**Product**
A tethered underwater inspection vehicle (ROV) with imaging sonar, velocity log, gripper and satellite positioning at the surface.

**Who needs it**
Survey crews inspect dams, harbours and ships' hulls from small boats. They run and mend the vehicle themselves, far from a workshop.

**Goals**
- Work at 250 m in salt or fresh water, retrimmed by hand; IP68.
- 86 N of forward thrust, without turning over at steady full thrust.
- Camera view to tilt through at least 160°.
- Pick up 0.5 kg, open to 45 mm, and keep hold if power fails.
- Take a 100 N pull on the gripper when a find is hauled in by the tether.
- Take a 100 N hand load on its rear end at launch.

**Size and handling**
- 16 kg at most in air, without tether.
- Stow in 850 x 330 x 550 mm; stand unaided on deck.
- With the survey outfit removed, pass a 350 mm opening.

**Must mate with**
- Sonar: 2.6 kg, 286 mm long, body 101.6 mm and head 126 mm across; four M5 holes on top, 80 x 24 mm apart.
- Velocity log: 2.5 kg, 264 mm long, 112 mm across; four M5 holes on top, 130 x 36 mm apart.
- Tether: 10 mm cable, at most 75 V DC; 350 W in normal running.

**Repair**
- Propellers and shaft seals changed on the boat in 15 minutes with hand tools, leaving the electronics in place.

**Making**
- 300 a year, by a small builder of underwater instruments.
- Dedicated tooling only where a shape can't sensibly be cut at this volume.
- Vehicles are assembled by hand, one at a time.

## Design

Stations are millimetres forward of the nozzles' exits; heights are from the hull's axis.

**1. Set the loads**
- I size for 305 m, a step beyond the brief: 1,025 × 9.81 × 305 = 3.07 MPa.
- The other cases are 43 N per side thruster, 100 N forward on a jaw, and 100 N down on the rear of the log's deck.

**2. Keep the swimming vehicle separate from the survey outfit**
- With one large housing for everything, the outfit could not be taken off for the 350 mm opening. Instead, a 101.6 mm hull carries two side tubes and a float, and the outfit hangs below on a skid held by four screws.
- Two fore-and-aft thrusters steer and one upright thruster sets depth. Four angled thrusters would add sideways motion, which nobody asks for, and two more motors, shafts and seal sets to maintain.
- The side thrusters lie level with the hull's axis, at 85 mm to each side. Lowering them would suit the loaded vehicle, but push the bare one from even further below its own centre of drag.

**3. Thin the hull only where nothing is fastened**
- The hull is 6061-T6 tube. Its wall is 2.3 mm in the pockets and thicker at ports, end seats and one rib.
- Hoop stress is 3.07 × 50.8 / 2.3 = 68 MPa, against a yield of about 240. Bending beside the thick pads adds to this, so a pressure test must confirm it. Buckling governs: by Windenburg and Trilling's formula, a plain 2.3 mm tube 202 mm long collapses at about 7 MPa.
- The hull's acrylic domes are 5 mm thick: 3.07 × 49 / (2 × 5) = 15 MPa. The lamps' are 4 mm: about 3.07 × 28.6 / 4 = 22 MPa.
- Two M4 rods hold both domes. The sea presses them home at depth, and 50 Shore O-rings let two rods seat them at the surface.

**4. Make the propeller and seal quick to replace**
- Each side motor gives 0.35 N m at 2,400 rpm, or 88 W at the shaft. An ideal ducted 100 mm propeller would make (4 × 1,025 × 0.00785 × 88²)^(1/3) = 63 N, so 43 N asks for 68 % of that.
- The shaft is 3 mm. At the 0.6 N m peak its shear stress is 16 × 600 / (π × 27) = 113 MPa. A 5 mm shaft would rub its seals two thirds faster.
- Two lip seals with oil between them sit in a push-in cartridge. Remove one nut, the propeller and the collet, and the cartridge pulls out.
- The nozzle's exit is 102.3 mm wide, so the propeller comes straight out. The gap at the blade tips is 0.7 mm beside the nozzle's ribs.

**5. Stop full thrust from turning it over**
- The centre of drag is estimated 35 mm below the thrust line: 86 × 0.035 = 3.0 N m.
- A 7.94 mm stainless keel plate goes under the floor, and foam blocks fill the top of the skid. By estimate, buoyancy then acts 28 mm above the centre of mass: 14.4 × 9.81 × 0.028 = 4.0 N m.
- Without depth hold it still pitches to asin(3.0 / 4.0), about 49°. The controller must ramp the thrust and ease it by measured pitch.

**6. Trim with rods**
- Ten bores in the floor take two brass rods each. Six filled bores suit the sea: 12 × 26 g = 310 g of submerged weight. Fresh water takes none.

**7. Carry the log on two deep rails**
- Each rail is 3.42 mm aluminium on edge, 31 mm deep over most of the boom. Under the hand load the rails themselves bend about 1 mm; acetal of that size would bend about 25 mm. The softer frame adds an estimated 6 mm at the deck's end.
- At the rear frame screw, hand and log give (100 × 329 + 25 × 255) / 2 = 19,600 N mm per rail. The section modulus there, less the hole, is about 390 mm³: 50 MPa.
- Nylon bushes keep the stainless screws off the aluminium.

**8. Let a screw hold the grip**
- The M5 screw's lead angle is 3.3°, below a friction angle of about 10°, so it locks without power. A ball screw would need a brake.
- At 0.08 N m it gives about 150 N. Opening at depth must overcome 3.07 × 28.3 = 87 N of sea pressure on the 6 mm rod.
- The links turn through 52°: 2 × 32 × sin 52° = 50 mm between the jaws. Their tips hook behind a rope or bar.

**9. Tilt the camera inside the dome**
- This needs no moving seal. Camera, cradle and focus servo weigh about 40 g, with their common centre at most 15 mm off the axis: 6 mN m against the servo's rated 30.

**10. Route power and cables**
- A quarter-brick converter makes 48 V from the tether's 75 V. Its heat sink is screwed to the sea-cooled rear ring.
- Motor and lamp leads cross through hollow neck bolts. Sonar, log and gripper share one chain of wet-mate plugs.
- A steel rope goes taut before the tether's lead. There are no hoses.

**Making**
- Turned or milled aluminium: hull, side tubes, cones and the gripper's caps. Sealed outer pieces are hard-anodised.
- Injection-moulded: domes, nozzles and propellers, whose curved shapes repeat 300 to 600 times a year. They need draft and a clear parting line.
- Rotationally moulded HDPE, filled with foam: the float, a large hollow shape that needs only a light mould.
- Cut from sheet or plate: skid pieces, rails, guards, keel and retaining rings. They stay flat.
- Printed ASA: camera mounts and fin. The fin is solid, so it holds no air at depth.
- Bought: motors, servos, camera, sonar, log, antenna, converter, bearings, seals and connectors.

**Assembly**
1. Bolt the side tubes to the hull from inside; fit the vertical thruster and tether termination.
2. Screw in the motors, then the cones.
3. Plug the board set's leads outside the rear mouth and slide it in. Fit the camera from the front.
4. Close the domes with rings and rods; fit the lights.
5. Build the skid with sonar, foam, ballast and rails, and screw it on; hang the log.
6. Fit nozzles, cartridges, collets and propellers.
7. Clamp on the gripper, plug in the accessories, and fit the float with its thumb screw.
8. Leak-test, then trim in a tank.

**Check against the brief**
- 250 m, IP68: to be tested; wall stresses are worked at 305 m.
- Retrim by hand: to be tested. The bare vehicle's trim also needs a tank.
- 86 N: to be tested.
- Not turning over: to be tested. The estimate is 4.0 N m of righting moment against 3.0 in the sea, and about 3.5 in fresh water without the rods, with steep pitch in both. A sudden full-thrust step can exceed the righting moment.
- Camera: missed with the sonar fitted. The cradle turns 180°, but the sonar blocks the centre of the view beyond about 60° down. The bare vehicle's view is to be tested. Before release the hull must reach further forward, so that the camera looks down ahead of the sonar and past the gripper's head; mass, trim and righting moment are then worked out again, and the clear tilt is measured with both fitted. The model still has the hull without this extra reach.
- Lifting 0.5 kg: to be tested. Its 4.9 N compares with 19 N of vertical thrust, but holding depth at full forward thrust uses most of that.
- Opening: met, 50 mm. Holding without power: to be tested.
- 100 N on a jaw: to be tested.
- 100 N at the rear: met in the rails, 50 MPa against a yield of about 240; the plastic frame and its screws are to be tested.
- Mass: met as drawn. The planning figure is 12.8 kg; the pieces sum nearer 14.4 kg, against 16. The longer hull isn't in that sum.
- Stowage: met, 748 x 288 x 496 mm without the tether, with the jaws at full reach.
- Standing: met on a level deck, about 3° nose up on the gripper clamp and log guards. The clamp is only 98 mm wide, so the heel at which it tips sideways must be worked out.
- 350 mm opening: met, inside a 290 mm circle with skid and fin off.
- Sonar, log and tether fits: met; the screws stand 80 x 24 and 130 x 36 mm apart, and the tether's grip takes 8 to 12 mm.
- Satellite positioning: to be tested afloat.
- 75 V: met. 350 W: to be tested; the main loads at rating take about 327 W before converter loss. That leaves 23 W for the loss and the small loads; the full budget must be worked out before release, and a more efficient converter chosen if it overruns.
- 15-minute repair: to be tested.
- Tooling: met; moulds serve only the domes, nozzles, propellers, float and the tether's rubber block with its epoxy core, which can't sensibly be cut.

The slender nozzle struts stay an open risk: a hard knock can make a blade rub. Their bending under a knock must be worked out, and the 4.8 mm struts thickened if it closes the tip gap. The nylon hubs may relax on their collets, so the propeller nuts are checked before a dive; how much grip the hubs keep is still to be measured.

design.py (build123d, millimetres) builds the pieces and their assembly, and ends with product, the parts list, where each made piece names the folder of its shop programs. Its other words: bodies: what moves as one, the first standing still; joins: how the copies of a body hold; joints: a tree, each at 0 in the pose drawn; loops: pins that close a linkage; couples: gears, screws, belts and cables; cables: drawn only; order: each copy with the way it comes from, and how far; show: about six seconds of the product at work; along: threaded on before the wire is fixed; in_place: wound, tied or threaded where it sits; yearly: how many are made in a year; spec: the ratings, loads, sizes and flows of such a product; drives: what moves each axis; tools: tool points with their payload; balances: it walks, flies, swims or balances. Part 1 of 4:

FILE: design.py
"""Tethered inspection submersible with sonar skid, gripper, velocity log and antenna fin."""

import math
from collections import namedtuple
from functools import cache
from itertools import groupby

from build123d import *


# Stations (_X) count forward from the nozzles' exits, heights (_Z) up from the hull's axis; +y is port.
AXIS_HEIGHT = 260
SIDES = (1, -1)

# Main hull
HULL_D, HULL_BORE, HULL_SEAT = 101.6, 88.9, 95
HULL_X, HULL_LENGTH = 97, 202
HULL_FRONT_X = HULL_X + HULL_LENGTH
HULL_POCKET_D, HULL_POCKET_R, HULL_LAND, HULL_RIB = 97, 20, 12, (113, 116)  # the wall is thick only under the ports and in one rib
FLANGE_D, RING_FLANGE, RING_SPIGOT, RING_WEB = 104.6, 4, 10, 4
RING_BORE, WEB_BORE, WEB_SCREW_R = 87, 72, 39.5
DOME_R, DOME_WALL, DOME_FLANGE, DOME_SUNK = 49, 5, 4.5, 1.5
DOME_D, DOME_PLAY, RING_RIM = 102.2, 0.3, 2  # the ring's rim centres the dome and takes the skid's weight
DOME_PARTING = RING_RIM + 0.6  # the flange is widest here, so that parting line and gate lie free between rim and retaining ring
CLOCK_D, CLOCK_LENGTH, CLOCK_PROUD, CLOCK_R = 2, 6, 2.5, 50.2  # a pin in each ring finds a notch in the tube's end
RETAINER_D, RETAINER_T = 106, 4.76
RETAINER_X = (HULL_X - RING_FLANGE - DOME_FLANGE - RETAINER_T, HULL_FRONT_X + RING_FLANGE + DOME_FLANGE)
HULL_ROD_D, HULL_ROD_R, HULL_ROD_ANGLE, HULL_ROD_LENGTH, HULL_ROD_THREAD = 4, 55, 32, 239, 7
INSERT_D, INSERT_FLANGE = 5.4, 1
PORT_THREAD, PORT_FACE_D, PORT_Z = 14, 25.4, 49.1  # M14 x 1
POST_X, LIFT_X, NECK_X, SENSOR_X = 182, 230, 258, 272
NECK_ROW, NECK_PILOT = (NECK_X - 30, NECK_X), 14.5  # the leads cross in the front neck
PORT_FLANGE_D, PORT_SHANK, POST_FLATS = 24.6, 13.6, 12.5
NUT_SEAT, NUT_SEAT_D, PORT_NUT_FLATS, PORT_NUT_H = 44.5, 20.4, 17, 8  # the ports' nuts sit on faces cut into the bore
BOLT_SEAT, BOLT_HEAD, BOLT_HEAD_R, BOLT_HEAD_T, BOLT_BLANK_D, BOLT_PLAY = 22.5, (22, 17.5), 6.5, 2.2, 24, 0.1  # the neck bolts' heads lie in seats beside the motors
LIFT_THREAD, LIFT_FACE_D, LIFT_Z = 25, 34, 47.8  # M25 x 1
SEAL_CORD, SEAL_GROOVE, SEAL_DEPTH = 1.5, 2, 1.15  # O-rings squeezed 23 %
PORT_SEAL, LIFT_SEAL, TUBE_SEAL, HULL_SEAL = 17, 28, 51, 92

# Horizontal thrusters and lights
THRUSTER_Y = 85
TUBE_D, TUBE_X, TUBE_LENGTH, TUBE_FLAT = 57.15, 208, 83, 25.5
TUBE_BORE, TUBE_SPIGOT, TUBE_THREAD, TUBE_SEAT, MOUNT_THREAD, MOUNT_PILOT = 44.5, 18, 53, 53.6, 48, 48.2
TUBE_POCKET_D, TUBE_POCKET_R, TUBE_LAND = 53, 16, 4  # the wall is thick only under the necks
LIGHT_X, LIGHT_COLLAR, LIGHT_COLLAR_D, BARE_LENGTH = TUBE_X + TUBE_LENGTH, 25, 61, 373.6
CONE_X, HUB_LENGTH, HUB_D, STEM_THREAD = 62, 58, 44, 16
NOZZLE_D, NOZZLE_LENGTH, NOZZLE_THROAT_D, NOZZLE_THROAT_X, NOZZLE_CREST_X = 118, 46, 101.8, 16, 41
STRUT_D, STRUT_ROOT, STRUT_TIP = 4.8, (16.6, 100), (56.3, 43.5)
HUB_RIB_D, RING_RIB_D, RIB_KNEE, SHUT_OFF_TAPER = 47.4, 97, (99.2, 34), 0.11  # the struts' ribs lean 3 degrees where the halves of the mould shut on each other
MOTOR_X, MOTOR_D, MOTOR_LENGTH, MOTOR_SCREW_R, MOTOR_FLOOR = 173, 40, 66, 14, 3
SHAFT_D, CARTRIDGE_BORE, CARTRIDGE_SEAT, CARTRIDGE_LENGTH = 3, 12, 10, 14
PROP_D, PROP_PITCH, PROP_X, PROP_HUB, PROP_HUB_D = 100, 90, 32, 20, 13
COLLET_GRIP = 8.5  # how far the shaft reaches into the hub
GATE_R, GATE_DRILL, GATE_NOTCH, GATE_NOTCH_DEPTH = 4.8, 2.4, 3.3, 0.8  # a hub's gate lies in a notch below the nut's seat, and a drill's point takes off its vestige
HUB_GAP = 2  # a cartridge that creeps out meets the hub's nose while its O-ring still seals
LED_COUNT, LED_R, LED_BOARD_D, LED_SCREW_R, REFLECTOR_T = 12, 17.5, 46, 10, 5
BOARD_T = 1.6

# Vertical thruster, termination block and splitter
LIFT_PROP_D, LIFT_PROP_PITCH, LIFT_PROP_Z = 65, 45, 80
LIFT_MOUNT_H, LIFT_STUD, LIFT_HEX, ADAPTER_FLANGE = 12.2, 12, 31.75, 3  # 1-1/4 inch spanner
LIFT_MOTOR_D, LIFT_MOTOR_LENGTH, LIFT_SCREW_R = 22, 62, 5.75
LIFT_MOTOR_Z = LIFT_Z - LIFT_STUD - ADAPTER_FLANGE
SHIELD_T, SHIELD_LENGTH, SHIELD_WRAP = 0.38, 44, 356
BLOCK_W, BLOCK_H, BLOCK_ARM, BLOCK_SOLE = 25, 32.4, 40, 70
TETHER_D, TETHER_Z, TETHER_GRIP, UMBILICAL_D = 9, 74.5, 20, 10
SOCKET_X, SOCKET_Z, SOCKET_LENGTH, SOCKET_SHANK, PLUG_LENGTH = POST_X - BLOCK_ARM, 62, BLOCK_SOLE - BLOCK_ARM, 14, 28
PLUG_SIZE, ROPE_D = (24, 14), 1.5
SPLITTER_T, SPLITTER_SLOPE, SPLITTER_R, SPLITTER_TOP, SPLITTER_WRAP = 0.76, 38, 20, 67, 35
SPLITTER_PLAN = [(197, 0), (197, 22), (191, 45), (166, 104), (277, 104), (272, 60), (256, 24), (256, 0)]

# Boards and camera
SINK_X, SINK_LENGTH, SINK_W, SINK_T, SINK_DECK, SINK_R = HULL_X + RING_SPIGOT, 101, 68, 5, -23, 46
SINK_SCREW, PROBE_SIZE = (25, -31), (6, 12, 3)
BOARD_X, BOARD_SIZE, BOARD_SCREW, BOARD_NOTCH = 162, (100, 72), (42, 31), (33, 26)
DECK_STANDOFF, BOARD_GAP = 15, 20
POWER_Z = SINK_DECK + DECK_STANDOFF
PROCESSOR_Z = POWER_Z + BOARD_T + BOARD_GAP
BRICK_X, BRICK_SIZE, BRICK_SCREW = 147, (58, 37, 12.7), (23.5, 13)
BRICK_PINS = [*[(-25.4, 7.62 * k, 1) for k in range(-1, 2)], *[(25.4, -3.81 * k, 1.5 if abs(k) == 2 else 1) for k in range(-2, 3)]]  # x, y, diameter; DOSA quarter brick
COMPASS_X = SINK_X - RING_WEB - 10
TILT_X, CAMERA_W, CAMERA_BACK, CAMERA_FRONT = 306, 26, -2, 4.5
BASE_X = HULL_FRONT_X - RING_SPIGOT + RING_WEB
CRADLE_Y, CRADLE_WALL, CRADLE_FRONT, CHEEK_Y, CHEEK_T = 18.5, 5, 10, 19, 5.8
SERVO_SIZE, SERVO_OFFSET, SERVO_HOLES, SERVO_EAR = (20, 8.6), 5.5, 25.2, 1.2
GEAR_MODULE, LENS_TEETH, PINION_TEETH, GEAR_X, GEAR_T, PINION_ANGLE = 0.8, 26, 22, 5.5, 3, 75
GEAR_BACKLASH, GEAR_PRESS, LENS_D = 0.12, 0.1, 14
CAMERA_BOARD, CAMERA_BOARD_SCREW, CAMERA_BOARD_AT = (17, 50), 21.5, (1.5, -26.3)

# Float and fin
FLOAT_WALL, FLOAT_SEAT_Z, THUMB_Z, POST_D = 3, 84, 100, 9.5
DUCT_D = LIFT_PROP_D + 4
CAP_X, CAP_D, CAP_Z, CAP_STEM_D, CAP_SCREW_Z = (62, 134), 54, 110, 12, 89
FLOAT_PLUG_D, FLOAT_PLUG_Z, FLOAT_PARTING_Z = 16, 99, 90
FIN_Z, ANTENNA_X, ANTENNA_SIZE, SPUR_Z, SPUR_X = 122, 56, (14, 42), 138, -14
FIN_SCREWS = [*[(43, 6 * s) for s in SIDES], (78, 0)]
LEAD_SLOT = (18, 3.4)  # aft from the pocket's axis, and wide: the antenna's lead rides up in it to the cross bore
FIN_ROWS = [(122, -11, 95, 24), (140, -7, 90, 23), (160, -4, 82, 21), (180, -3, 71, 18), (200, -4, 54, 14), (215, -6, 35, 10), (228, -8, 12, 6), (236, -10, -4, 3)]  # height, rear, front, thickness
FLOAT_RIBS = [
    # stations at top and rim, top, trough's half width, then (y, z) of crest, shoulder, wing root, wing shoulder, rim, inner rim, ceiling, tunnel foot, tunnel roof
    (20, 16, 113, 5, (10, 113), (16, 112), (16.5, 104), (17, 95), (17, 85), (12, 84), (9, 84), (6, 84), (3, 84)),
    (26, 22, 114, 9, (17, 118), (27, 116), (28, 103), (29, 92), (30, 81), (22, 81), (15, 81), (10, 81), (5, 81)),
    (34, 30, 114, 13, (22, 121), (35, 118), (36, 103), (37, 92), (38, 80), (27, 80), (20, 81), (14, 81), (7, 81)),
    (50, 48, 114, 19, (29, 122), (43, 119), (44, 103), (45, 92), (46, 79), (34, 78), (26, 79), (19, 81), (10, 82)),
    (72, 72, 115, 23, (34, 123), (49, 120), (50, 100), (51, 90), (52, 76), (40, 75), (31, 77), (23, 80), (14, 83)),
    (88, 88, 115, 25, (36, 124), (53, 120), (54, 93), (56, 84), (57, 71), (47, 64), (34, 68), (25, 75), (17, 83)),
    (101, 101, 115, 26, (37, 125), (56, 121), (57, 88), (63, 79), (66, 63), (52, 37), (37, 49), (25, 60), (19, 83)),
    (116, 116, 115, 27, (39, 126), (58, 121), (59, 87), (77, 76), (84, 51), (60, 28), (42, 44), (25, 58), (19, 83)),
    (133, 133, 116, 28, (40, 126), (60, 122), (61, 88), (94, 72), (103, 35), (78, 28), (52, 41), (27, 58), (19, 83)),
    (150, 150, 116, 29, (41, 127), (62, 122), (63, 89), (107, 68), (116, 21), (100, 22), (76, 40), (31, 58), (20, 83)),
    (169, 169, 116, 30, (42, 128), (64, 122), (65, 90), (117, 66), (124, 19), (109, 19), (98, 42), (36, 57), (22, 83)),
    (190, 190, 117, 31, (43, 129), (65, 123), (67, 92), (123, 64), (129, 19), (114, 19), (106, 42), (42, 56), (28, 83)),
    (213, 213, 117, 32, (43, 129), (66, 123), (67, 93), (126, 63), (132, 19), (117, 19), (110, 42), (50, 56), (40, 83)),
    (236, 236, 118, 30, (41, 127), (61, 120), (63, 92), (127, 61), (133, 19), (118, 19), (111, 41), (51, 56), (42, 83)),
    (257, 258, 118, 20, (33, 121), (53, 114), (55, 85), (128, 51), (134, 19), (118, 19), (110, 35), (44, 54), (32, 82)),
    (270, 271, 115, 14, (27, 115), (47, 108), (49, 77), (126, 42), (131, 19), (116, 19), (103, 31), (38, 50), (19, 72)),
    (279, 280, 110, 11, (24, 110), (43, 103), (45, 72), (112, 44), (117, 22), (100, 26), (82, 33), (36, 46), (15, 66)),
    (287, 287, 105, 10, (21, 105), (39, 99), (42, 68), (84, 51), (90, 32), (73, 33), (55, 37), (33, 45), (14, 60)),
    (294, 294, 100, 9, (19, 100), (36, 95), (38, 67), (56, 54), (61, 37), (48, 37), (37, 42), (27, 48), (13, 55)),
    (301, 301, 94, 8, (17, 94), (31, 90), (33, 69), (37, 56), (39, 42), (30, 44), (23, 49), (17, 52), (9, 54)),
    (307, 309, 88, 6, (13, 88), (22, 85), (24, 72), (25, 62), (26, 49), (18, 51), (13, 53), (9, 54), (5, 54)),
    (313, 316, 80, 3, (6, 80), (10, 79), (10.5, 72), (11, 65), (11, 59), (8, 58), (6, 58), (4, 58), (2, 58)),
]
FLOAT_BLENDS, FLOAT_PATCHES = (6, 6, 14, 8, 20, 6, 7, 12, 10, 6), (0, 3, 6, 9, 13, 15, 18, 21, 24, 29)
CORNER_GAIN, WING_LIP_X = 0.25, (278, 288)  # the wall grows where powder gathers in tight corners, most in the wings' front lips

# Sonar skid
FRAME_W, FRAME_T, FRAME_Z = 102, 9.53, -62
FRAME_GAP = 1.7  # rubber washers fill it, so that the frame never props a retaining ring off its dome
FRAME_X = (RETAINER_X[0] + RETAINER_T, RETAINER_X[1] - FRAME_GAP)
FRAME_WINDOW, FRAME_HOLE_PITCH = (156, 66), 11
SKID_SCREW_Y, SKID_SCREW_Z, RELIEF_X = 8, FRAME_Z + FRAME_T / 2, 100
RELIEF_WASHER, EYE_T, EYE_REACH, EYE_BARREL_D, FERRULE_LENGTH = 1.9, 1.2, 18, 3.2, 8
HOOK_LENGTH, HOOK_WIRE, HOOK_BENDS = 40, 4, (5, 8)  # snap hook DIN 5299 C
HOOK_SPAN = HOOK_LENGTH - HOOK_WIRE - sum(HOOK_BENDS)
STOCKING_D, STOCKING_LENGTH = 12.5, 120  # the braid that grips the tether
STOCKING_CORD, STOCKING_EYE_R, STOCKING_EYE, STOCKING_SPLAY, ROPE_LOOP_R = 5, 5, (-25, -38), 17, 5
STAY_X, STAY_T, STAY_NOTCH_Y, STAY_OUTER_Y = 270, 7.94, 45, 54
UPRIGHT_T, UPRIGHT_X, UPRIGHT_SHOULDER_X, UPRIGHT_SCREW_X = 3.18, (171, 246), 126, (180, 237)
SADDLE_X, SADDLE_Z, SADDLE_T = (100, 245), -88.7, 12.7
SONAR_X, SONAR_HEAD_X, SONAR_Z, SONAR_D, SONAR_HEAD_D = (78, 364), 248, -139, 101.6, 126
SONAR_SCREWS = [(x, 12 * s) for x in (135, 215) for s in SIDES]
FLOOR_X, FLOOR_Z, FLOOR_T, FLOOR_NOSE_R, FLOOR_SCREW_Z = (26, 374), -222.05, 19.05, 12, -210
TRAY_X, TRAY_SIZE, TRAY_DEPTH, INTERFACE_T, INTERFACE_SCREW_Y = 100, (128, 78), 6, 9, 31
INTERFACE_Z = FLOOR_Z + FLOOR_T - TRAY_DEPTH

# The trim ballast lies in bores across the floor on both sides of the centre of buoyancy, behind a door to port
BALLAST_D, BALLAST_LENGTH, BALLAST_BORE, BALLAST_PITCH, BALLAST_Z = 9.525, 48, 9.8, 11.5, -215.5
BALLAST_ROW = sorted(TRAY_X + s * (8.5 + BALLAST_PITCH * k) for s in SIDES for k in range(5))
SEA_TRIM = BALLAST_ROW[:6]  # the bores that are filled for sea water, with two rods each; fresh water takes none
DOOR_T, DOOR_SCREW_X = 3.18, (35, 165)
KEEL_X, KEEL_W, KEEL_T = (38, 250), 96, 7.94  # fixed ballast under the floor
KEEL_FORK_X, KEEL_FORK_W = 146, 28  # the gripper lies in its fork
KEEL_SCREW_X, KEEL_SCREW_Y, KEEL_PIN_D, KEEL_PIN_LENGTH, KEEL_PIN_PROUD = (170, 240), 24, 4, 10, 4
KEEL_SCREWS, KEEL_PINS = ([(x, KEEL_SCREW_Y * s) for x in row for s in SIDES] for row in (KEEL_SCREW_X, [sum(KEEL_SCREW_X) / 2]))

# Rails and velocity log
RAIL_Y, RAIL_TOP, RAIL_BOTTOM, RAIL_SCREW_X = FRAME_W / 2 + UPRIGHT_T, -60, -91, (140, 228)
RAIL_T = 3.42
RAIL_SPACER_X = (107, 283)  # a screw near each end of the frame takes the boom's moment past its side bars
RAIL_FIXINGS = sorted(RAIL_SCREW_X + RAIL_SPACER_X)
RAIL_NOSE_X, RAIL_NOSE_Z = RAIL_SPACER_X[1] + 9, (SKID_SCREW_Z - 7, SKID_SCREW_Z + 7)
RAIL_OUTLINE = [(-244, RAIL_TOP, 3), (-244, -78, 4), (-218, RAIL_BOTTOM, 4), (69, RAIL_BOTTOM, 10), (112, -73, 20), (250, -73, 6), (260, RAIL_NOSE_Z[0], 6), *[(RAIL_NOSE_X, z, 5) for z in RAIL_NOSE_Z],
                (256, RAIL_NOSE_Z[1], 6), (250, -45, 6), (112, -45, 20), (72, RAIL_TOP, 20)]
RAIL_BUSH_D, BUSH_LENGTH = 6.4, 3.2  # nylon keeps the stainless screws off the aluminium
DECK_X, DECK_T, DECK_SCREW_X = (-232, 10), 9.53, (-215, -115, -15)
DECK_Z = RAIL_TOP - DECK_T
LOG_X, LOG_D, LOG_Z = (-280, -16), 112, -146
LOG_FOOT_X, LOG_FOOT = -142, (180, 70, 20)  # length, width, corner radius
LOG_SCREWS = [(x, 18 * s) for x in (-205, -75) for s in SIDES]
GUARD_T = 1.9  # steel, whose weight with that of the rails cancels the log's lift
GUARD_SCREW_X, GUARD_SCREW_Z, GUARD_SOLE_Z = (-229, -104, -85), -180, -235
GUARD_OUTLINE = [(-241, -172, 4), (-241, -189, 10), (-178, GUARD_SOLE_Z, 70), (-62, GUARD_SOLE_Z, 22), (-40, -208, 16), (-40, -172, 8)]

# Two foam blocks fill the top of the skid between the rails, and carry half of the keel plate's weight
FOAM_PLAY, FOAM_CORNER_R = 0.5, 8
SKID_FLOAT_X, SKID_FLOAT_Z, SKID_FLOAT_BED_D = (RELIEF_X + 9, SADDLE_X[1]), (SADDLE_Z + SADDLE_T, -43), HULL_D + 3
BOOM_FLOAT_X, BOOM_FLOAT_T, BOOM_FLOAT_TAIL, CABLE_WAY = (-242, 68), 20.5, (24, 44), (6, 68)  # tail: length and end width; the cables' way: station and width

# Gripper
GRIP_Z, GRIP_D, GRIP_BORE, GRIP_THREAD, GRIP_SEAT = -237, 23.812, 19, 20, 20.4
GRIP_TUBE_X, GRIP_RIDGE = (180, 336), (26, 6)
CLAMP_X, CLAMP_W, CLAMP_GAP = (292, 354), 98, 0.6
CLAMP_SCREWS = [(x, 42.5 * s) for x in (301, 324) for s in SIDES]
HEAD_X, HEAD_H, PIVOT_X, PIVOT_Y, LINK_STAGGER = 372, 20, 402, 9, 8
LINK_LENGTH, LINK_W, LINK_H, LINK_OPEN, LINK_POSE, PIN_D = 32, 7, 10, 52, 22, 3
JAW_H, PUSH_ROD_D, TONGUE_T = 22, 6, 4
SLEEVE_X, GUIDE_X, SLEEVE_D, SLEEVE_BORE, SLEEVE_FLOOR, GRIP_SCREW_R = 251, 271, 18.6, 13, 2.5, 4.5
LEAD_X, LEAD_HUB, LEAD_LENGTH, LEAD_D, LEAD_PITCH, NUT_LENGTH, NUT_TO_PIN = SLEEVE_X + 5, 8, 42, 5, 0.8, 23, 115
THRUST_X, THRUST_D, THRUST_T = LEAD_X + LEAD_HUB, 10, 4  # thrust ball bearings F5-10M, one on each side of the nut guide's web
LOCK_NUT_FLATS, LOCK_NUT_HEX, LOCK_NUT_H = 8, 4.7, 6.2  # ISO 7040 M5
BUFFER_BORE, BUFFER_D, BUFFER_T = 5.5, 12, 1.5  # stretched onto the push rod; it meets the nose cap as the jaws come full open


def crank_pin_x(angle):
    """Station of the push rod's pin when the links stand at that angle."""
    return PIVOT_X + PIVOT_Y * math.tan(math.radians(angle - LINK_OPEN / 2))


def polar(radius, angle):
    return radius * math.cos(math.radians(angle)), radius * math.sin(math.radians(angle))


def middle(span):
    return (span[0] + span[1]) / 2


def extent(span):
    return span[1] - span[0]


# ---------------------------------------------------------------- features

FORE, AFT, PORT, STARBOARD, UP, DOWN = (1, 0, 0), (-1, 0, 0), (0, 1, 0), (0, -1, 0), (0, 0, 1), (0, 0, -1)
STANDING, HANGING = (Align.CENTER, Align.CENTER, Align.MIN), (Align.CENTER, Align.CENTER, Align.MAX)
Bore = namedtuple("Bore", "at out d depth pitch through reamed head sink pointed", defaults=(0, False, False, None, 0, False))
Thread = namedtuple("Thread", "male d pitch start end")
TAP_RUN_OUT = 2.5  # pitches of core hole under a blind thread


def drill(holes):
    """Cuts plain, tapped, counterbored and countersunk holes into the part in hand."""
    for _, alike in groupby(holes, lambda h: h[2:]):
        alike = list(alike)
        hole = alike[0]
        with Locations(*[Plane(h.at, z_dir=h.out) for h in alike]):
            Cylinder(hole.d / 2, hole.depth, align=HANGING, mode=Mode.SUBTRACT)
            if hole.pitch and not hole.through:
                Cylinder((hole.d - hole.pitch) / 2, hole.depth + TAP_RUN_OUT * hole.pitch, align=HANGING, mode=Mode.SUBTRACT)
            if hole.head:
                Cylinder(hole.head[0] / 2, hole.head[1], align=HANGING, mode=Mode.SUBTRACT)
            if hole.sink:
                Cone(0, hole.sink / 2, hole.sink / 2, align=HANGING, mode=Mode.SUBTRACT)
            if hole.pointed:
                with Locations((0, 0, -hole.depth)):
                    Cone(0, hole.d / 2, 0.3 * hole.d, align=HANGING, mode=Mode.SUBTRACT)


def contour(profile):
    """Turns rows of (diameter, z, chamfer, radius of the arc that ends here) into (r, z, radius)."""
    rows = [(*row, 0, 0)[:4] for row in profile]
    corners = [Vector(d / 2, z) for d, z, _, _ in rows]
    points = []
    for k, (corner, (_, _, broken, radius)) in enumerate(zip(corners, rows)):
        ends = [corner + (n - corner).normalized() * broken for n in (corners[k - 1], corners[(k + 1) % len(rows)])] if broken else [corner]
        points += [(p.X, p.Y, radius) for p in ends]
    return points


def half_section(profile):
    points = contour(profile)
    with BuildSketch(Plane.XZ) as section:
        with BuildLine():
            for a, b in zip(points, points[1:] + points[:1]):
                RadiusArc(a[:2], b[:2], b[2]) if b[2] else Line(a[:2], b[:2])
        make_face()
    return section.sketch


def outline(corners, plane=Plane.XY):
    """A polygon of (x, y) or (x, y, corner radius)."""
    with BuildSketch(plane) as shape:
        with BuildLine():
            Polyline([c[:2] for c in corners], close=True)
        make_face()
        for x, y, radius in [c for c in corners if len(c) > 2]:
            fillet(shape.vertices().sort_by_distance((x, y, 0))[0], radius)
    return shape.sketch


def both_sides(half):
    """Completes an outline that is symmetric about the x axis."""
    return [*half, *[(c[0], -c[1], *c[2:]) for c in reversed(half) if c[1]]]


def turned(profile, holes=()):
    with BuildPart() as piece:
        revolve(half_section(profile), Axis.Z)
        drill(holes)
    return piece.part


def plate(corners, thickness, holes=()):
    with BuildPart() as piece:
        extrude(outline(corners), thickness, dir=UP)
        drill(holes)
    return piece.part


def rounded_box(length, width, radius):
    return both_sides([(length / 2, width / 2, radius), (-length / 2, width / 2, radius)])


def groove(outer, root, start, width):
    return [(outer, start), (root, start), (root, start + width), (outer, start + width)]


def seal_face(plane, diameter, seal):
    """Spot-faces a port and sinks the groove of its O-ring."""
    with Locations(plane):
        Cylinder(diameter / 2, 4, align=STANDING, mode=Mode.SUBTRACT)
    with BuildSketch(plane) as ring:
        Circle((seal + SEAL_CORD) / 2 + 1.1)
        Circle((seal + SEAL_CORD) / 2 - 1.1, mode=Mode.SUBTRACT)
    extrude(ring.sketch, -SEAL_DEPTH, mode=Mode.SUBTRACT)


def wall_pockets(diameter, end_radius, pockets):
    """Thins a tube's wall from inside to that diameter; pockets: the z of both ends, and the angles between which the floor runs."""
    for span, (start, end) in pockets:
        with BuildSketch(Plane.XY.offset(span[0])) as pocket:
            with BuildLine():
                CenterArc((0, 0), diameter / 2, start, end - start)
                ends = [CenterArc(polar(diameter / 2 - end_radius, angle), end_radius, angle, turn) for angle, turn in ((start, -90), (end, 90))]
                Polyline(ends[0] @ 1, (0, 0), ends[1] @ 1)
            make_face()
        extrude(pocket.sketch, extent(span), dir=UP, mode=Mode.SUBTRACT)


def spanner_flats(across, start, height):
    with BuildSketch(Plane.XY.offset(start)) as waste:
        Circle(across)
        RegularPolygon(across / 2, 6, major_radius=False, mode=Mode.SUBTRACT)
    extrude(waste.sketch, height, mode=Mode.SUBTRACT)


# ---------------------------------------------------------------- main hull (z forward, y up)

HULL_TUBE = [(HULL_D, 0, 0.4), (HULL_D, HULL_LENGTH, 0.4), (HULL_SEAT, HULL_LENGTH, 0.8), (HULL_SEAT, HULL_LENGTH - 13), (HULL_BORE, HULL_LENGTH - 14), (HULL_BORE, 71), (HULL_SEAT, 68), (HULL_SEAT, 0, 0.8)]
POST_PORT = Bore((0, PORT_Z, POST_X - HULL_X), (0, 1, 0), NECK_PILOT + 0.3, 1)  # round at its mouth, with two flats below
NECK_PORTS = [Bore((s * PORT_Z, 0, x - HULL_X), (s, 0, 0), NECK_PILOT, 6, through=True) for s in SIDES for x in NECK_ROW]
HULL_PORTS = [POST_PORT, *NECK_PORTS, Bore((0, PORT_Z, SENSOR_X - HULL_X), (0, 1, 0), PORT_THREAD, 6, 1, True), Bore((0, LIFT_Z, LIFT_X - HULL_X), (0, 1, 0), LIFT_THREAD, 6, 1, True)]
HULL_POCKETS = [((HULL_LAND, HULL_RIB[0]), (128, 412)), *[((HULL_RIB[1], HULL_LENGTH - HULL_LAND), angles) for angles in ((37, 48), (132, 143), (217, 323))]]
NOTCH_FLOOR = CLOCK_R - CLOCK_D / 2 - 0.2


def ring_notch():
    with BuildSketch() as notch:
        SlotCenterToCenter(2 * CLOCK_PROUD + 0.6, CLOCK_D + 0.15)
    return notch.sketch


def keyed_port():
    with BuildSketch() as port:
        Circle(NECK_PILOT / 2)
        Rectangle(2 * NECK_PILOT, POST_FLATS + 0.1, mode=Mode.INTERSECT)
        fillet([corner for corner in port.vertices() if abs(corner.Y) > 1], 2.6)
    return port.sketch


def make_hull_tube():
    with BuildPart() as tube:
        revolve(half_section(HULL_TUBE), Axis.Z)
        wall_pockets(HULL_POCKET_D, HULL_POCKET_R, HULL_POCKETS)
        for port in HULL_PORTS:
            seal_face(Plane(port.at, z_dir=port.out), *((PORT_FACE_D, PORT_SEAL) if port.d < LIFT_THREAD else (LIFT_FACE_D, LIFT_SEAL)))
        drill(HULL_PORTS)
        extrude(Plane(POST_PORT.at, x_dir=UP, z_dir=POST_PORT.out) * keyed_port(), -6, mode=Mode.SUBTRACT)
        with Locations(*[Plane(port.at, z_dir=port.out).offset(NUT_SEAT - PORT_Z) for port in (POST_PORT, *NECK_PORTS)]):
            Cylinder(NUT_SEAT_D / 2, 2, align=HANGING, mode=Mode.SUBTRACT)
        for end in (0, HULL_LENGTH):
            extrude(Plane.ZX.offset(NOTCH_FLOOR) * Pos(end, 0) * ring_notch(), 3, mode=Mode.SUBTRACT)
    return tube.part


WEB_FACE = RING_WEB - RING_SPIGOT
WEB_SCREWS = [polar(WEB_SCREW_R, angle) for angle in (30, 150, 270)]
HULL_GROOVE_Z, HULL_GROOVE, HULL_GROOVE_DEPTH = -5.5, 2.7, 1.55
HULL_RING = [(HULL_SEAT - 0.1, -RING_SPIGOT, 0.6), *groove(HULL_SEAT - 0.1, HULL_SEAT - 2 * HULL_GROOVE_DEPTH, HULL_GROOVE_Z, HULL_GROOVE), (HULL_SEAT - 0.1, 0), (FLANGE_D, 0, 0.4), (FLANGE_D, RING_FLANGE + RING_RIM, 0.2),
             (DOME_D + DOME_PLAY, RING_FLANGE + RING_RIM, 0.3), (DOME_D + DOME_PLAY, RING_FLANGE), (RING_BORE, RING_FLANGE, 0.5), (RING_BORE, WEB_FACE), (WEB_BORE, WEB_FACE, 0.4), (WEB_BORE, -RING_SPIGOT, 0.4)]
HULL_RING_HOLES = [*[Bore((*p, WEB_FACE), UP, 3, RING_WEB, 0.5, True) for p in WEB_SCREWS], *[Bore((s * SINK_SCREW[0], SINK_SCREW[1], WEB_FACE), UP, 3.4, RING_WEB, through=True) for s in SIDES],
                   Bore((0, CLOCK_R, RING_FLANGE), UP, CLOCK_D, RING_FLANGE, through=True, reamed=True)]


def make_hull_ring():
    with BuildPart() as ring:
        revolve(half_section(HULL_RING), Axis.Z)
        with BuildSketch(Plane.XY.offset(RING_FLANGE)):
            Circle((HULL_SEAL + 2 + HULL_GROOVE) / 2)
            Circle((HULL_SEAL + 2 - HULL_GROOVE) / 2, mode=Mode.SUBTRACT)
        extrude(amount=-HULL_GROOVE_DEPTH, mode=Mode.SUBTRACT)
        drill(HULL_RING_HOLES)
    return ring.part


def dome_chord(radius, z):
    return 2 * math.sqrt(radius**2 - (z + DOME_SUNK) ** 2)


DOME_INSIDE = DOME_R - DOME_WALL
MAIN_DOME = [(DOME_D - 0.1, 0), (DOME_D, DOME_PARTING), (DOME_D - 0.1, DOME_FLANGE), (dome_chord(DOME_R, DOME_FLANGE), DOME_FLANGE), (0, DOME_R - DOME_SUNK, 0, -DOME_R),
             (0, DOME_INSIDE - DOME_SUNK), (dome_chord(DOME_INSIDE, 0), 0, 0, DOME_INSIDE)]


def make_main_dome():
    return turned(MAIN_DOME)


HULL_RODS = [polar(HULL_ROD_R, HULL_ROD_ANGLE + turn) for turn in (0, 180)]
SKID_SCREWS = [(s * SKID_SCREW_Y, SKID_SCREW_Z) for s in SIDES]
RETAINER_HOLES = [Bore((*p, RETAINER_T), UP, INSERT_D + 0.1, RETAINER_T, through=True) for p in HULL_RODS + SKID_SCREWS]


def make_retaining_ring():
    with BuildPart() as ring:
        Cylinder(RETAINER_D / 2, RETAINER_T, align=STANDING)
        extrude(outline([(-35, -38), (-25, -48, 6), (-25, FRAME_Z - 1, 4), (25, FRAME_Z - 1, 4), (25, -48, 6), (35, -38)]), RETAINER_T, dir=UP)
        for angle in (HULL_ROD_ANGLE, HULL_ROD_ANGLE + 180):
            extrude(outline([polar(52, angle - 16), (*polar(62.5, angle), 6), polar(52, angle + 16)]), RETAINER_T, dir=UP)
        Cylinder((dome_chord(DOME_R, DOME_FLANGE) + DOME_PLAY) / 2, RETAINER_T, align=STANDING, mode=Mode.SUBTRACT)
        drill(RETAINER_HOLES)
    return ring.part


HULL_ROD_THREADS = [Thread(True, HULL_ROD_D, 0.7, 0, HULL_ROD_THREAD), Thread(True, HULL_ROD_D, 0.7, HULL_ROD_LENGTH, HULL_ROD_LENGTH - HULL_ROD_THREAD)]


def make_hull_rod():
    return turned([(0, 0), (HULL_ROD_D, 0, 0.4), (HULL_ROD_D, HULL_ROD_LENGTH, 0.4), (0, HULL_ROD_LENGTH)])


NECK_LENGTH, NECK_BORE = THRUSTER_Y - TUBE_FLAT - PORT_Z, 8.5
NECK = [(PORT_FLANGE_D, 0, 0.4), (PORT_FLANGE_D, NECK_LENGTH, 0.4), (NECK_PILOT, NECK_LENGTH, 0.3), (NECK_PILOT, 0, 0.3)]
BOLT_GRIP = THRUSTER_Y - BOLT_SEAT - PORT_Z
NECK_BOLT = [(PORT_THREAD, -PORT_SHANK, 0.6), *groove(PORT_THREAD, 12.5, -4.3, 1.5)[:3], (NECK_PILOT - 0.1, -2.8, 0.2), (NECK_PILOT - 0.1, BOLT_GRIP), (BOLT_BLANK_D, BOLT_GRIP), (BOLT_BLANK_D, BOLT_GRIP + BOLT_HEAD_T, 0.3),
             (NECK_BORE, BOLT_GRIP + BOLT_HEAD_T, 0.6), (NECK_BORE, -PORT_SHANK, 0.6)]
NECK_BOLT_THREADS = [Thread(True, PORT_THREAD, 1, -PORT_SHANK, -4.3)]


def make_neck():
    """A spacer between hull and side tube, with an O-ring against each face; two to a side keep the tube parallel."""
    return turned(NECK)


def bolt_head(play=0):
    with BuildSketch() as head:
        RectangleRounded(*(size + 2 * play for size in BOLT_HEAD), BOLT_HEAD_R + play)
    return head.sketch


def make_neck_bolt():
    """Hollow, for the leads. Its head is keyed inside the side tube, so that the locking nut in the hull alone draws up both seals, and nothing turns on them."""
    with BuildPart() as bolt:
        revolve(half_section(NECK_BOLT), Axis.Z)
        extrude(bolt_head(), BOLT_GRIP + BOLT_HEAD_T, both=True, mode=Mode.INTERSECT)
    return bolt.part


# ---------------------------------------------------------------- horizontal thrusters and lights

SPIGOT_ROOT, SPIGOT_SEAL_Z = TUBE_SEAT - 2 * SEAL_DEPTH, 2.5
TUBE_END = [(TUBE_D, 0, 0.3), (TUBE_SEAT - 0.1, 0), *groove(TUBE_SEAT - 0.1, SPIGOT_ROOT, SPIGOT_SEAL_Z - 1, SEAL_GROOVE), (TUBE_SEAT - 0.1, 5), *groove(TUBE_THREAD, 51, 5, 3)[1:], (TUBE_THREAD, TUBE_SPIGOT, 0.9),
            (MOUNT_PILOT, TUBE_SPIGOT, 0.3), (MOUNT_PILOT, 5.5), (MOUNT_THREAD, 5.5), *groove(MOUNT_THREAD, 48.4, -1.5, -2)[:3], (47, -3.5)]
SIDE_TUBE = [*[(d, -z, *rest) for d, z, *rest in reversed(TUBE_END)], *[(d, TUBE_LENGTH + z, *rest) for d, z, *rest in TUBE_END], (47, 65), (TUBE_BORE, 63), (TUBE_BORE, 8), (47, 6)]
SIDE_TUBE_THREADS = [t for end, way in ((0, -1), (TUBE_LENGTH, 1)) for t in (Thread(True, TUBE_THREAD, 1.5, end + way * TUBE_SPIGOT, end + way * 8), Thread(False, MOUNT_THREAD, 1, end + way * 5.5, end - way * 1.5))]
SIDE_TUBE_PORTS = [Bore((-TUBE_FLAT, 0, x - TUBE_X), (-1, 0, 0), NECK_PILOT, 6, through=True) for x in NECK_ROW]
SIDE_TUBE_POCKETS = [((TUBE_LAND, TUBE_LENGTH - TUBE_LAND), (-110, 110))]


def make_side_tube():
    with BuildPart() as tube:
        revolve(half_section(SIDE_TUBE), Axis.Z)
        wall_pockets(TUBE_POCKET_D, TUBE_POCKET_R, SIDE_TUBE_POCKETS)
        for port in SIDE_TUBE_PORTS:
            seal_face(Plane(port.at, z_dir=port.out), PORT_FACE_D, PORT_SEAL)
            extrude(Plane(port.at, x_dir=UP, z_dir=port.out).offset(BOLT_SEAT - TUBE_FLAT) * bolt_head(BOLT_PLAY), -BOLT_HEAD_T, mode=Mode.SUBTRACT)
        drill(SIDE_TUBE_PORTS)
    return tube.part


CONE_LENGTH = TUBE_X - CONE_X
TAIL_CONE = [(STEM_THREAD, 0, 0.6), *groove(STEM_THREAD, 14.5, 12, 2)[:3], (20.4, 14), (37.8, HUB_LENGTH), (HUB_D, HUB_LENGTH), (TUBE_D, CONE_LENGTH - 5, 0, -530), (TUBE_D, CONE_LENGTH, 0.3),
             (TUBE_SEAT, CONE_LENGTH, 0.5), (TUBE_SEAT, CONE_LENGTH - 6), (TUBE_THREAD, CONE_LENGTH - 6), *groove(TUBE_THREAD, 53.4, 128, -3)[:3], (51.2, 125), (51.2, 112), (47, 85), (40.6, 61), (33, 57), (28, 48), (28, 46), (20, 46), (20, 26),
             (8, 26), (8, CARTRIDGE_SEAT + 4), (10, CARTRIDGE_SEAT + 4), (10, CARTRIDGE_SEAT, 0.3), (CARTRIDGE_BORE, CARTRIDGE_SEAT), (CARTRIDGE_BORE, 0, 0.4)]  # seat of bearing 623
TAIL_CONE_THREADS = [Thread(True, STEM_THREAD, 1, 0, 12), Thread(False, TUBE_THREAD, 1.5, CONE_LENGTH - 6, 128)]


def make_tail_cone():
    return turned(TAIL_CONE)


NOZZLE_RING = [(102.3, 0), (105.4, 0), (115.4, 30), (NOZZLE_D, NOZZLE_CREST_X, 0, -62), (115.6, NOZZLE_LENGTH, 0, -12), (112, NOZZLE_LENGTH), (109.6, NOZZLE_CREST_X), (107, 29), (NOZZLE_THROAT_D, NOZZLE_THROAT_X)]
NOZZLE_HUB = [(STEM_THREAD, CONE_X), (21, CONE_X), (HUB_D, CONE_X + HUB_LENGTH, 0, -530), (38, CONE_X + HUB_LENGTH), (20.5, CONE_X + 13.7), (STEM_THREAD, CONE_X + 13.7)]
NOZZLE_THREADS = [Thread(False, STEM_THREAD, 1, CONE_X + 13.7, CONE_X)]


def on_strut(d):
    """The row of a profile where the struts' centre line has that diameter."""
    return d, STRUT_ROOT[1] + (STRUT_TIP[1] - STRUT_ROOT[1]) * (d / 2 - STRUT_ROOT[0]) / (STRUT_TIP[0] - STRUT_ROOT[0])


# Beside the blades a ring rib leans in its flanks, and keeps the tip gap; ahead of them it leans in its inner face
NOZZLE_PARTING = [(HUB_D, CONE_X + HUB_LENGTH), on_strut(HUB_RIB_D), on_strut(RING_RIB_D), RIB_KNEE, (NOZZLE_THROAT_D - 0.4, PROP_X), (NOZZLE_THROAT_D, NOZZLE_THROAT_X)]
RING_RIB = [*[(z, STRUT_D + 0.5 + SHUT_OFF_TAPER * (RIB_KNEE[1] - z)) for z in (NOZZLE_THROAT_X - 1, RIB_KNEE[1])], (55, STRUT_D + 0.1)]


def rib_wedge(widths):
    """What lies between a rib's flanks; widths: rows of (z, width)."""
    with BuildPart() as wedge:
        extrude(outline([(y, z) for z, y in both_sides([(z, width / 2) for z, width in widths])], Plane.YZ), NOZZLE_D, dir=AFT)
    return wedge.part


def strut_rib(profile, widths):
    """Joins a strut to the ring or the hub along the axis."""
    with BuildPart() as rib:
        add(rib_wedge(widths))
        revolve(half_section(profile), Axis.Z, mode=Mode.INTERSECT)
    return rib.part


def make_nozzle():
    root, tip = (Vector(r, 0, z) for r, z in (STRUT_ROOT, STRUT_TIP))
    ribs = [strut_rib([*NOZZLE_PARTING[:2], on_strut(34), (40, NOZZLE_PARTING[0][1] - 1)], [(89, STRUT_D + 0.2), (121, STRUT_D + 1)]),
            strut_rib([*NOZZLE_PARTING[2:], (106, NOZZLE_THROAT_X), on_strut(113.6)], RING_RIB)]
    with BuildPart() as nozzle:
        with PolarLocations(0, 4, 45):
            add(ribs)
            with Locations(Plane(root, x_dir=(tip - root).cross(Vector(0, 1, 0)), z_dir=tip - root)):
                Cylinder(STRUT_D / 2, (tip - root).length, align=STANDING)
        revolve(half_section([(0, CONE_X + HUB_LENGTH), *NOZZLE_HUB[3:5], (0, NOZZLE_HUB[4][1])]), Axis.Z, mode=Mode.SUBTRACT)
        revolve(half_section(NOZZLE_RING), Axis.Z)
        revolve(half_section(NOZZLE_HUB), Axis.Z)
    return nozzle.part


MOUNT_SEAT = TUBE_X - TUBE_SPIGOT - MOTOR_X
MOUNT_SPIGOT = [(MOUNT_PILOT - 0.06, 0), *groove(MOUNT_PILOT - 0.06, 46.5, 10.5, 2.5)[:3], (MOUNT_THREAD, 13), (MOUNT_THREAD, 19, 0.6)]
MOTOR_MOUNT = [(44, -MOTOR_FLOOR, 0.5), (44, MOUNT_SEAT - 3), (50.4, MOUNT_SEAT - 3, 0.3), (50.4, MOUNT_SEAT), *[(d, MOUNT_SEAT + z, *rest) for d, z, *rest in MOUNT_SPIGOT],
               (MOTOR_D + 0.1, MOUNT_SEAT + 19, 0.6), (MOTOR_D + 0.1, 0), (17, 0), (17, -MOTOR_FLOOR)]
MOTOR_MOUNT_THREADS = [Thread(True, MOUNT_THREAD, 1, MOUNT_SEAT + 19, MOUNT_SEAT + 13)]
MOTOR_SCREWS = [polar(MOTOR_SCREW_R, 90 + 120 * k) for k in range(3)]

MOTOR_MOUNT_HOLES = [Bore((*p, -MOTOR_FLOOR), DOWN, 3.4, MOTOR_FLOOR, through=True) for p in MOTOR_SCREWS]


def make_motor_mount():
    return turned(MOTOR_MOUNT, MOTOR_MOUNT_HOLES)


CARTRIDGE_SPIGOT, CARTRIDGE_SEAL_Z, LIP_SEAL_D, INNER_SEAL_D, INNER_SEAL_Z, OIL_ROOM = 9, -4.85, 8, 6, -7.5, (6.5, -5)
SEAL_CARTRIDGE = [(CARTRIDGE_BORE - 0.06, -CARTRIDGE_SPIGOT, 0.4), *groove(CARTRIDGE_BORE - 0.06, 10.4, CARTRIDGE_SEAL_Z - 0.65, 1.3), (CARTRIDGE_BORE - 0.06, 0), (15.6, 0), (15.6, CARTRIDGE_LENGTH, 1),
                  (LIP_SEAL_D, CARTRIDGE_LENGTH, 0.3), (LIP_SEAL_D, CARTRIDGE_LENGTH - 3.5), (OIL_ROOM[0], CARTRIDGE_LENGTH - 3.5), OIL_ROOM, (INNER_SEAL_D, OIL_ROOM[1]), (INNER_SEAL_D, INNER_SEAL_Z),
                  (SHAFT_D + 0.4, INNER_SEAL_Z), (SHAFT_D + 0.4, -CARTRIDGE_SPIGOT)]


def make_seal_cartridge():
    """The room between its two lip seals is filled with oil; the sea presses each seal against a shoulder."""
    return turned(SEAL_CARTRIDGE)


def taper_d(z):
    """The 1:4 taper that collet and hub share."""
    return 9 - z / 4


COLLET_SLIT, COLLET_SLIT_END = 0.6, 14  # two crossed slits run past the taper into the plain stem, so that four fingers close on the shaft
COLLET = [(taper_d(-2), -2), (taper_d(10), 10), (6, 10), (6, PROP_HUB + 6, 0.6), (0, PROP_HUB + 6), (0, 9.5 + 0.3 * SHAFT_D), (SHAFT_D, 9.5), (SHAFT_D, -2)]
COLLET_THREADS = [Thread(True, 6, 1, PROP_HUB + 6, PROP_HUB - 4)]


def make_collet():
    with BuildPart() as collet:
        revolve(half_section(COLLET), Axis.Z)
        with Locations((0, 0, COLLET_SLIT_END)), PolarLocations(0, 2, angular_range=180):
            Box(12, COLLET_SLIT, PROP_HUB, align=HANGING, mode=Mode.SUBTRACT)
    return collet.part


BLADE = [(4, -2.5, 2.5, 2.6), (7, -4.6, 4.6, 2.8), (11, -7.2, 7.6, 2.8), (16, -10.5, 11.3, 2.7), (23, -15, 16.5, 2.4), (30, -19, 21, 2.1), (37, -25, 22, 1.8), (44, -31, 21, 1.4), (51, -36, 18, 1.1)]  # reach, two edges, thickness
LIFT_BLADE = [(4, -3.6, 3.6, 2.2), (7, -5.5, 5.8, 2.3), (11, -8, 8.5, 2.2), (16, -11, 11, 2), (22, -14, 13, 1.7), (28, -17, 12, 1.4), (33, -19, 10, 1.1)]
BLADE_EDGE = 0.8
PROP_NOSE = CONE_X - CARTRIDGE_LENGTH - HUB_GAP - PROP_X
LIFT_PROP_NOSE = LIFT_PROP_Z - HUB_GAP - CARTRIDGE_LENGTH - LIFT_MOUNT_H - LIFT_Z


def blade_section(reach, first, last, thickness, pitch):
    """A lens on the helicoid of that pitch, with a land at each edge."""
    steep = math.hypot(1, pitch / (2 * math.pi * reach))
    faces = []
    for side in SIDES:
        points = []
        for k in range(7):
            y, swell = first + (last - first) * k / 6, 1 - (k / 3 - 1) ** 2
            half = (BLADE_EDGE + (thickness - BLADE_EDGE) * swell) * steep / 2
            points.append((reach, y, PROP_HUB / 2 + pitch * math.atan2(y, reach) / (2 * math.pi) + side * half))
        faces.append(points)
    back, face = faces[0], faces[1][::-1]
    return Face(Wire([Edge.make_spline(back, parameters=list(range(7))), Edge.make_line(back[-1], face[0]), Edge.make_spline(face, parameters=list(range(7))), Edge.make_line(face[-1], back[0])]))


def propeller(diameter, pitch, rows, hand, nose):
    with BuildPart() as blade:
        loft([blade_section(reach, hand * first, hand * last, thickness, hand * pitch) for reach, first, last, thickness in rows])
        Cylinder(diameter / 2, 3 * PROP_HUB, rotation=(0, 0, 180), mode=Mode.INTERSECT)
    with BuildPart() as wheel:
        with Locations(Rot(0, 0, 180)):
            add(turned([(0, -nose), (PROP_HUB_D - 0.75, -nose), (PROP_HUB_D, PROP_HUB / 2), (PROP_HUB_D - 0.3, PROP_HUB), (0, PROP_HUB)]))
        with PolarLocations(0, 3):
            add(blade.part)
        revolve(half_section([(0, -nose), (taper_d(-2.4) + 0.36, -nose), (taper_d(-2.4), -2.4), (taper_d(11), 11), (6.5, PROP_HUB), (0, PROP_HUB)]), Axis.Z, mode=Mode.SUBTRACT)
        with BuildSketch(Plane.YZ):
            with Locations((0, PROP_HUB)):
                Trapezoid(GATE_NOTCH, 2 * GATE_NOTCH_DEPTH, 80, rotation=180)
        extrude(amount=PROP_HUB_D / 2, mode=Mode.SUBTRACT)
        with Locations((GATE_R, 0, PROP_HUB - GATE_NOTCH_DEPTH)):
            Cone(0, GATE_DRILL / 2, 0.3 * GATE_DRILL, align=HANGING, mode=Mode.SUBTRACT)
    return wheel.part


def make_port_propeller():
    return propeller(PROP_D, PROP_PITCH, BLADE, -1, PROP_NOSE)


def make_starboard_propeller():
    return propeller(PROP_D, PROP_PITCH, BLADE, 1, PROP_NOSE)


def make_vertical_propeller():
    return propeller(LIFT_PROP_D, LIFT_PROP_PITCH, LIFT_BLADE, 1, LIFT_PROP_NOSE)


LIGHT_FACE, LED_WIRE_HOLE = LIGHT_COLLAR - TUBE_SPIGOT, 13
LIGHT_MOUNT = [*[(d, -z, *rest) for d, z, *rest in reversed(MOUNT_SPIGOT)], (50.2, 0), (50.2, 2), (48.2, 2), (48.2, LIGHT_FACE, 0.5), (LED_WIRE_HOLE, LIGHT_FACE), (LED_WIRE_HOLE, 2), (43, 2), (43, -19, 0.4)]
LIGHT_MOUNT_THREADS = [Thread(True, MOUNT_THREAD, 1, -19, -13)]
LED_SCREWS = [(0, s * LED_SCREW_R) for s in SIDES]
LEDS = [polar(LED_R, 360 * (k + 0.5) / LED_COUNT) for k in range(LED_COUNT)]
LIGHT_MOUNT_HOLES = [Bore((*p, LIGHT_FACE), UP, 2.5, LIGHT_FACE - 2, 0.45, True) for p in LED_SCREWS]
REFLECTOR_RELIEF = (42.4, 0.6)  # only its rim bears on the board, outside all live copper
REFLECTOR = [(LED_BOARD_D, 0, 0.3), (LED_BOARD_D, REFLECTOR_T, 0.3), (14, REFLECTOR_T), (14, REFLECTOR_RELIEF[1]), REFLECTOR_RELIEF, (REFLECTOR_RELIEF[0], 0)]
REFLECTOR_HOLES = [*[Bore((*p, REFLECTOR_T), UP, 6.4, REFLECTOR_T, through=True, sink=8.6) for p in LEDS], *[Bore((*p, REFLECTOR_T), UP, 2.8, REFLECTOR_T, through=True) for p in LED_SCREWS]]


def make_light_mount():
    return turned(LIGHT_MOUNT, LIGHT_MOUNT_HOLES)


def make_led_board():
    with BuildPart() as board:
        Cylinder(LED_BOARD_D / 2, BOARD_T, align=STANDING)
        with Locations(*LED_SCREWS):
            Hole(2.7 / 2)
    return board.part


def make_reflector():
    return turned(REFLECTOR, REFLECTOR_HOLES)


LIGHT_LENGTH, LIGHT_NOSE, LIGHT_R, LIGHT_WALL, LIGHT_CREST = BARE_LENGTH - LIGHT_X, 62, 28.6, 4, 3
LIGHT_STEPS = [(LIGHT_COLLAR_D / 2 - fall, z) for fall, z in ((0.4, 20.5), (1.1, 21.5), (1.2, 24))]  # the collar comes down to the nose by a band
LIGHT_DOME_THREADS = [Thread(False, TUBE_THREAD, 1.5, 6, TUBE_SPIGOT)]
LIGHT_SOCKET = [(TUBE_SEAT + 1, 0), (TUBE_SEAT, 0.5), (TUBE_SEAT, 6), (TUBE_THREAD, 6), *groove(TUBE_THREAD, 53.4, TUBE_SPIGOT, 2.5)[:3], (48.6, TUBE_SPIGOT + 2.5)]


def light_dome_blank():
    with BuildPart() as dome:
        with BuildSketch(Plane.XZ):
            with BuildLine():
                outer, inner = (EllipticalCenterArc((0, LIGHT_LENGTH - LIGHT_NOSE), LIGHT_R - wall, LIGHT_NOSE - wall, start_angle=4, arc_size=86) for wall in (0, LIGHT_WALL))
                Polyline(inner @ 0, (25.6, 0), (29, 0), (LIGHT_COLLAR_D / 2, LIGHT_CREST), *LIGHT_STEPS, outer @ 0)
                Line(outer @ 1, inner @ 1)
            make_face()
        revolve(axis=Axis.Z)
    return dome.part


def make_light_dome():
    with BuildPart() as dome:
        add(light_dome_blank())
        revolve(half_section([(0, 0), *LIGHT_SOCKET, (0, LIGHT_SOCKET[-1][1])]), Axis.Z, mode=Mode.SUBTRACT)
    return dome.part


# ---------------------------------------------------------------- vertical thruster and termination

ADAPTER_THREAD, ADAPTER_PILOT, LIFT_BEARING_Z = 19, 19.2, -1.6  # pilot and seat of bearing 623
VERTICAL_MOUNT = [(LIFT_THREAD, -LIFT_STUD, 0.6), *groove(LIFT_THREAD, LIFT_THREAD - 1.5, -1.3, 1.3)[:3], (33.6, 0, 0.3), (33.6, 9.2), (20, 9.2), (20, LIFT_MOUNT_H, 0.8),
                  (CARTRIDGE_BORE, LIFT_MOUNT_H, 0.4), (CARTRIDGE_BORE, 2.8), (10, 2.8, 0.3), (10, LIFT_BEARING_Z), (8, LIFT_BEARING_Z), (8, -3), *groove(ADAPTER_THREAD, 19.4, -3, -2)[1:],
                  (ADAPTER_THREAD, 2.5 - LIFT_STUD), (ADAPTER_PILOT, 2.5 - LIFT_STUD), (ADAPTER_PILOT, -LIFT_STUD, 0.3)]
VERTICAL_MOUNT_THREADS = [Thread(True, LIFT_THREAD, 1, -LIFT_STUD, -1.3), Thread(False, ADAPTER_THREAD, 1, 2.5 - LIFT_STUD, -5)]


def make_vertical_mount():
    with BuildPart() as mount:
        revolve(half_section(VERTICAL_MOUNT), Axis.Z)
        spanner_flats(LIFT_HEX, 3.2, 6)
    return mount.part


LIFT_SCREWS = [polar(LIFT_SCREW_R, 120 * k) for k in range(3)]
MOTOR_ADAPTER = [(LIFT_MOTOR_D, 0, 0.3), (LIFT_MOTOR_D, ADAPTER_FLANGE), (ADAPTER_PILOT - 0.04, ADAPTER_FLANGE), *groove(ADAPTER_PILOT - 0.04, 17.6, 5, 1.3)[:3], (ADAPTER_THREAD, 6.3), (ADAPTER_THREAD, 11, 0.6),
                 (15.6, 11), (15.6, ADAPTER_FLANGE), (7, ADAPTER_FLANGE), (7, 0, 0.3)]
MOTOR_ADAPTER_THREADS = [Thread(True, ADAPTER_THREAD, 1, 11, 6.3)]
MOTOR_ADAPTER_HOLES = [Bore((*p, 0), DOWN, 2.2, ADAPTER_FLANGE, through=True) for p in LIFT_SCREWS]


def make_motor_adapter():
    return turned(MOTOR_ADAPTER, MOTOR_ADAPTER_HOLES)


SHIELD_R = LIFT_MOTOR_D / 2 + 0.05


def make_motor_shield():
    with BuildPart() as shield:
        with BuildSketch(Plane.XZ):
            with Locations((SHIELD_R, 0)):
                Rectangle(SHIELD_T, SHIELD_LENGTH, align=Align.MIN)
        revolve(axis=Axis.Z, revolution_arc=SHIELD_WRAP)
    return shield.part


POST_TOP, POST_SEAT, POST_FLANGE, POST_BODY_D = THUMB_Z - PORT_Z - 0.5, FLOAT_SEAT_Z - PORT_Z, 3.6, 16
POST_BORE, POST_FLATS_Z, POST_KEYS = (NECK_BORE, 16.5), -0.6, (5, 22, 27)  # the grooves key the rubber and lengthen its bond
FLOAT_POST = [(PORT_THREAD, -PORT_SHANK, 0.6), (PORT_THREAD, 0), (PORT_FLANGE_D, 0, 0.4), (PORT_FLANGE_D, POST_FLANGE), (POST_BODY_D, POST_FLANGE), *[row for z in POST_KEYS for row in groove(POST_BODY_D, 14.4, z, 2)],
              (POST_BODY_D, POST_SEAT, 0.6), (POST_D, POST_SEAT), (POST_D, POST_TOP, 0.5), (6.35, POST_TOP), (6.35, POST_TOP - 27), (5.1, POST_TOP - 27), (5.1, POST_TOP - 30), (0, POST_TOP - 31.5),
              (0, POST_BORE[1]), POST_BORE, (POST_BORE[0], -PORT_SHANK)]
FLOAT_POST_THREADS = [Thread(True, PORT_THREAD, 1, -PORT_SHANK, -2.5), Thread(False, 6.35, 1.27, POST_TOP, POST_TOP - 27)]  # 1/4-20 UNC
POST_WINDOW = Bore((-POST_BODY_D / 2, 0, 12.2), AFT, 8, POST_BODY_D / 2, through=True)


def make_float_post():
    """A bulkhead fitting that never turns: its flats key it in the port, and a nut draws its flange onto the hull. It is wired on the bench, through its window."""
    with BuildPart() as post:
        revolve(half_section(FLOAT_POST), Axis.Z)
        with Locations(*[(0, s * (POST_FLATS / 2 + 1), POST_FLATS_Z) for s in SIDES]):
            Box(PORT_THREAD, 2, PORT_SHANK, align=HANGING, mode=Mode.SUBTRACT)
        drill([POST_WINDOW])
    return post.part


SHANK_END, JACKET_END = (SOCKET_SHANK - BLOCK_ARM, SOCKET_Z - PORT_Z), (TETHER_GRIP - BLOCK_ARM, TETHER_Z - PORT_Z)
POTTING_W = 8.4
POTTING_WEB = [(SHANK_END[0], 7.6), (0, 7.6), (0, 16), (-POST_BODY_D / 2, 20), (JACKET_END[0] + 3, JACKET_END[1] + 3), (JACKET_END[0], JACKET_END[1] + 3), (JACKET_END[0], 20), (SHANK_END[0], SHANK_END[1] + 4)]


def make_tether_potting():
    """Heat-cured epoxy. It fills the post, so that a cut jacket lets no water into the hull, and is cast on to jacket and socket as a web that carries the cores while the rubber is pressed."""
    with BuildPart() as potting:
        extrude(outline(POTTING_WEB, Plane.XZ), POTTING_W / 2, both=True)
        Cylinder(POST_BODY_D / 2, BLOCK_H, align=STANDING, mode=Mode.SUBTRACT)
        with Locations(Plane(POST_WINDOW.at, z_dir=AFT)):
            Cylinder(POST_WINDOW.d / 2, 2 * POST_WINDOW.depth)
        with Locations((0, 0, -PORT_SHANK)):
            Cylinder(POST_BORE[0] / 2, PORT_SHANK + POST_BORE[1], align=STANDING)
    return potting.part


BLOCK_SOCKET, BLOCK_TETHER = (Plane((-BLOCK_ARM, 0, z - PORT_Z), x_dir=STARBOARD, z_dir=AFT) for z in (SOCKET_Z, TETHER_Z))
SOLE_Z = (HULL_D / 2 - PORT_Z, SOCKET_Z - PLUG_SIZE[1] / 2 - PORT_Z)
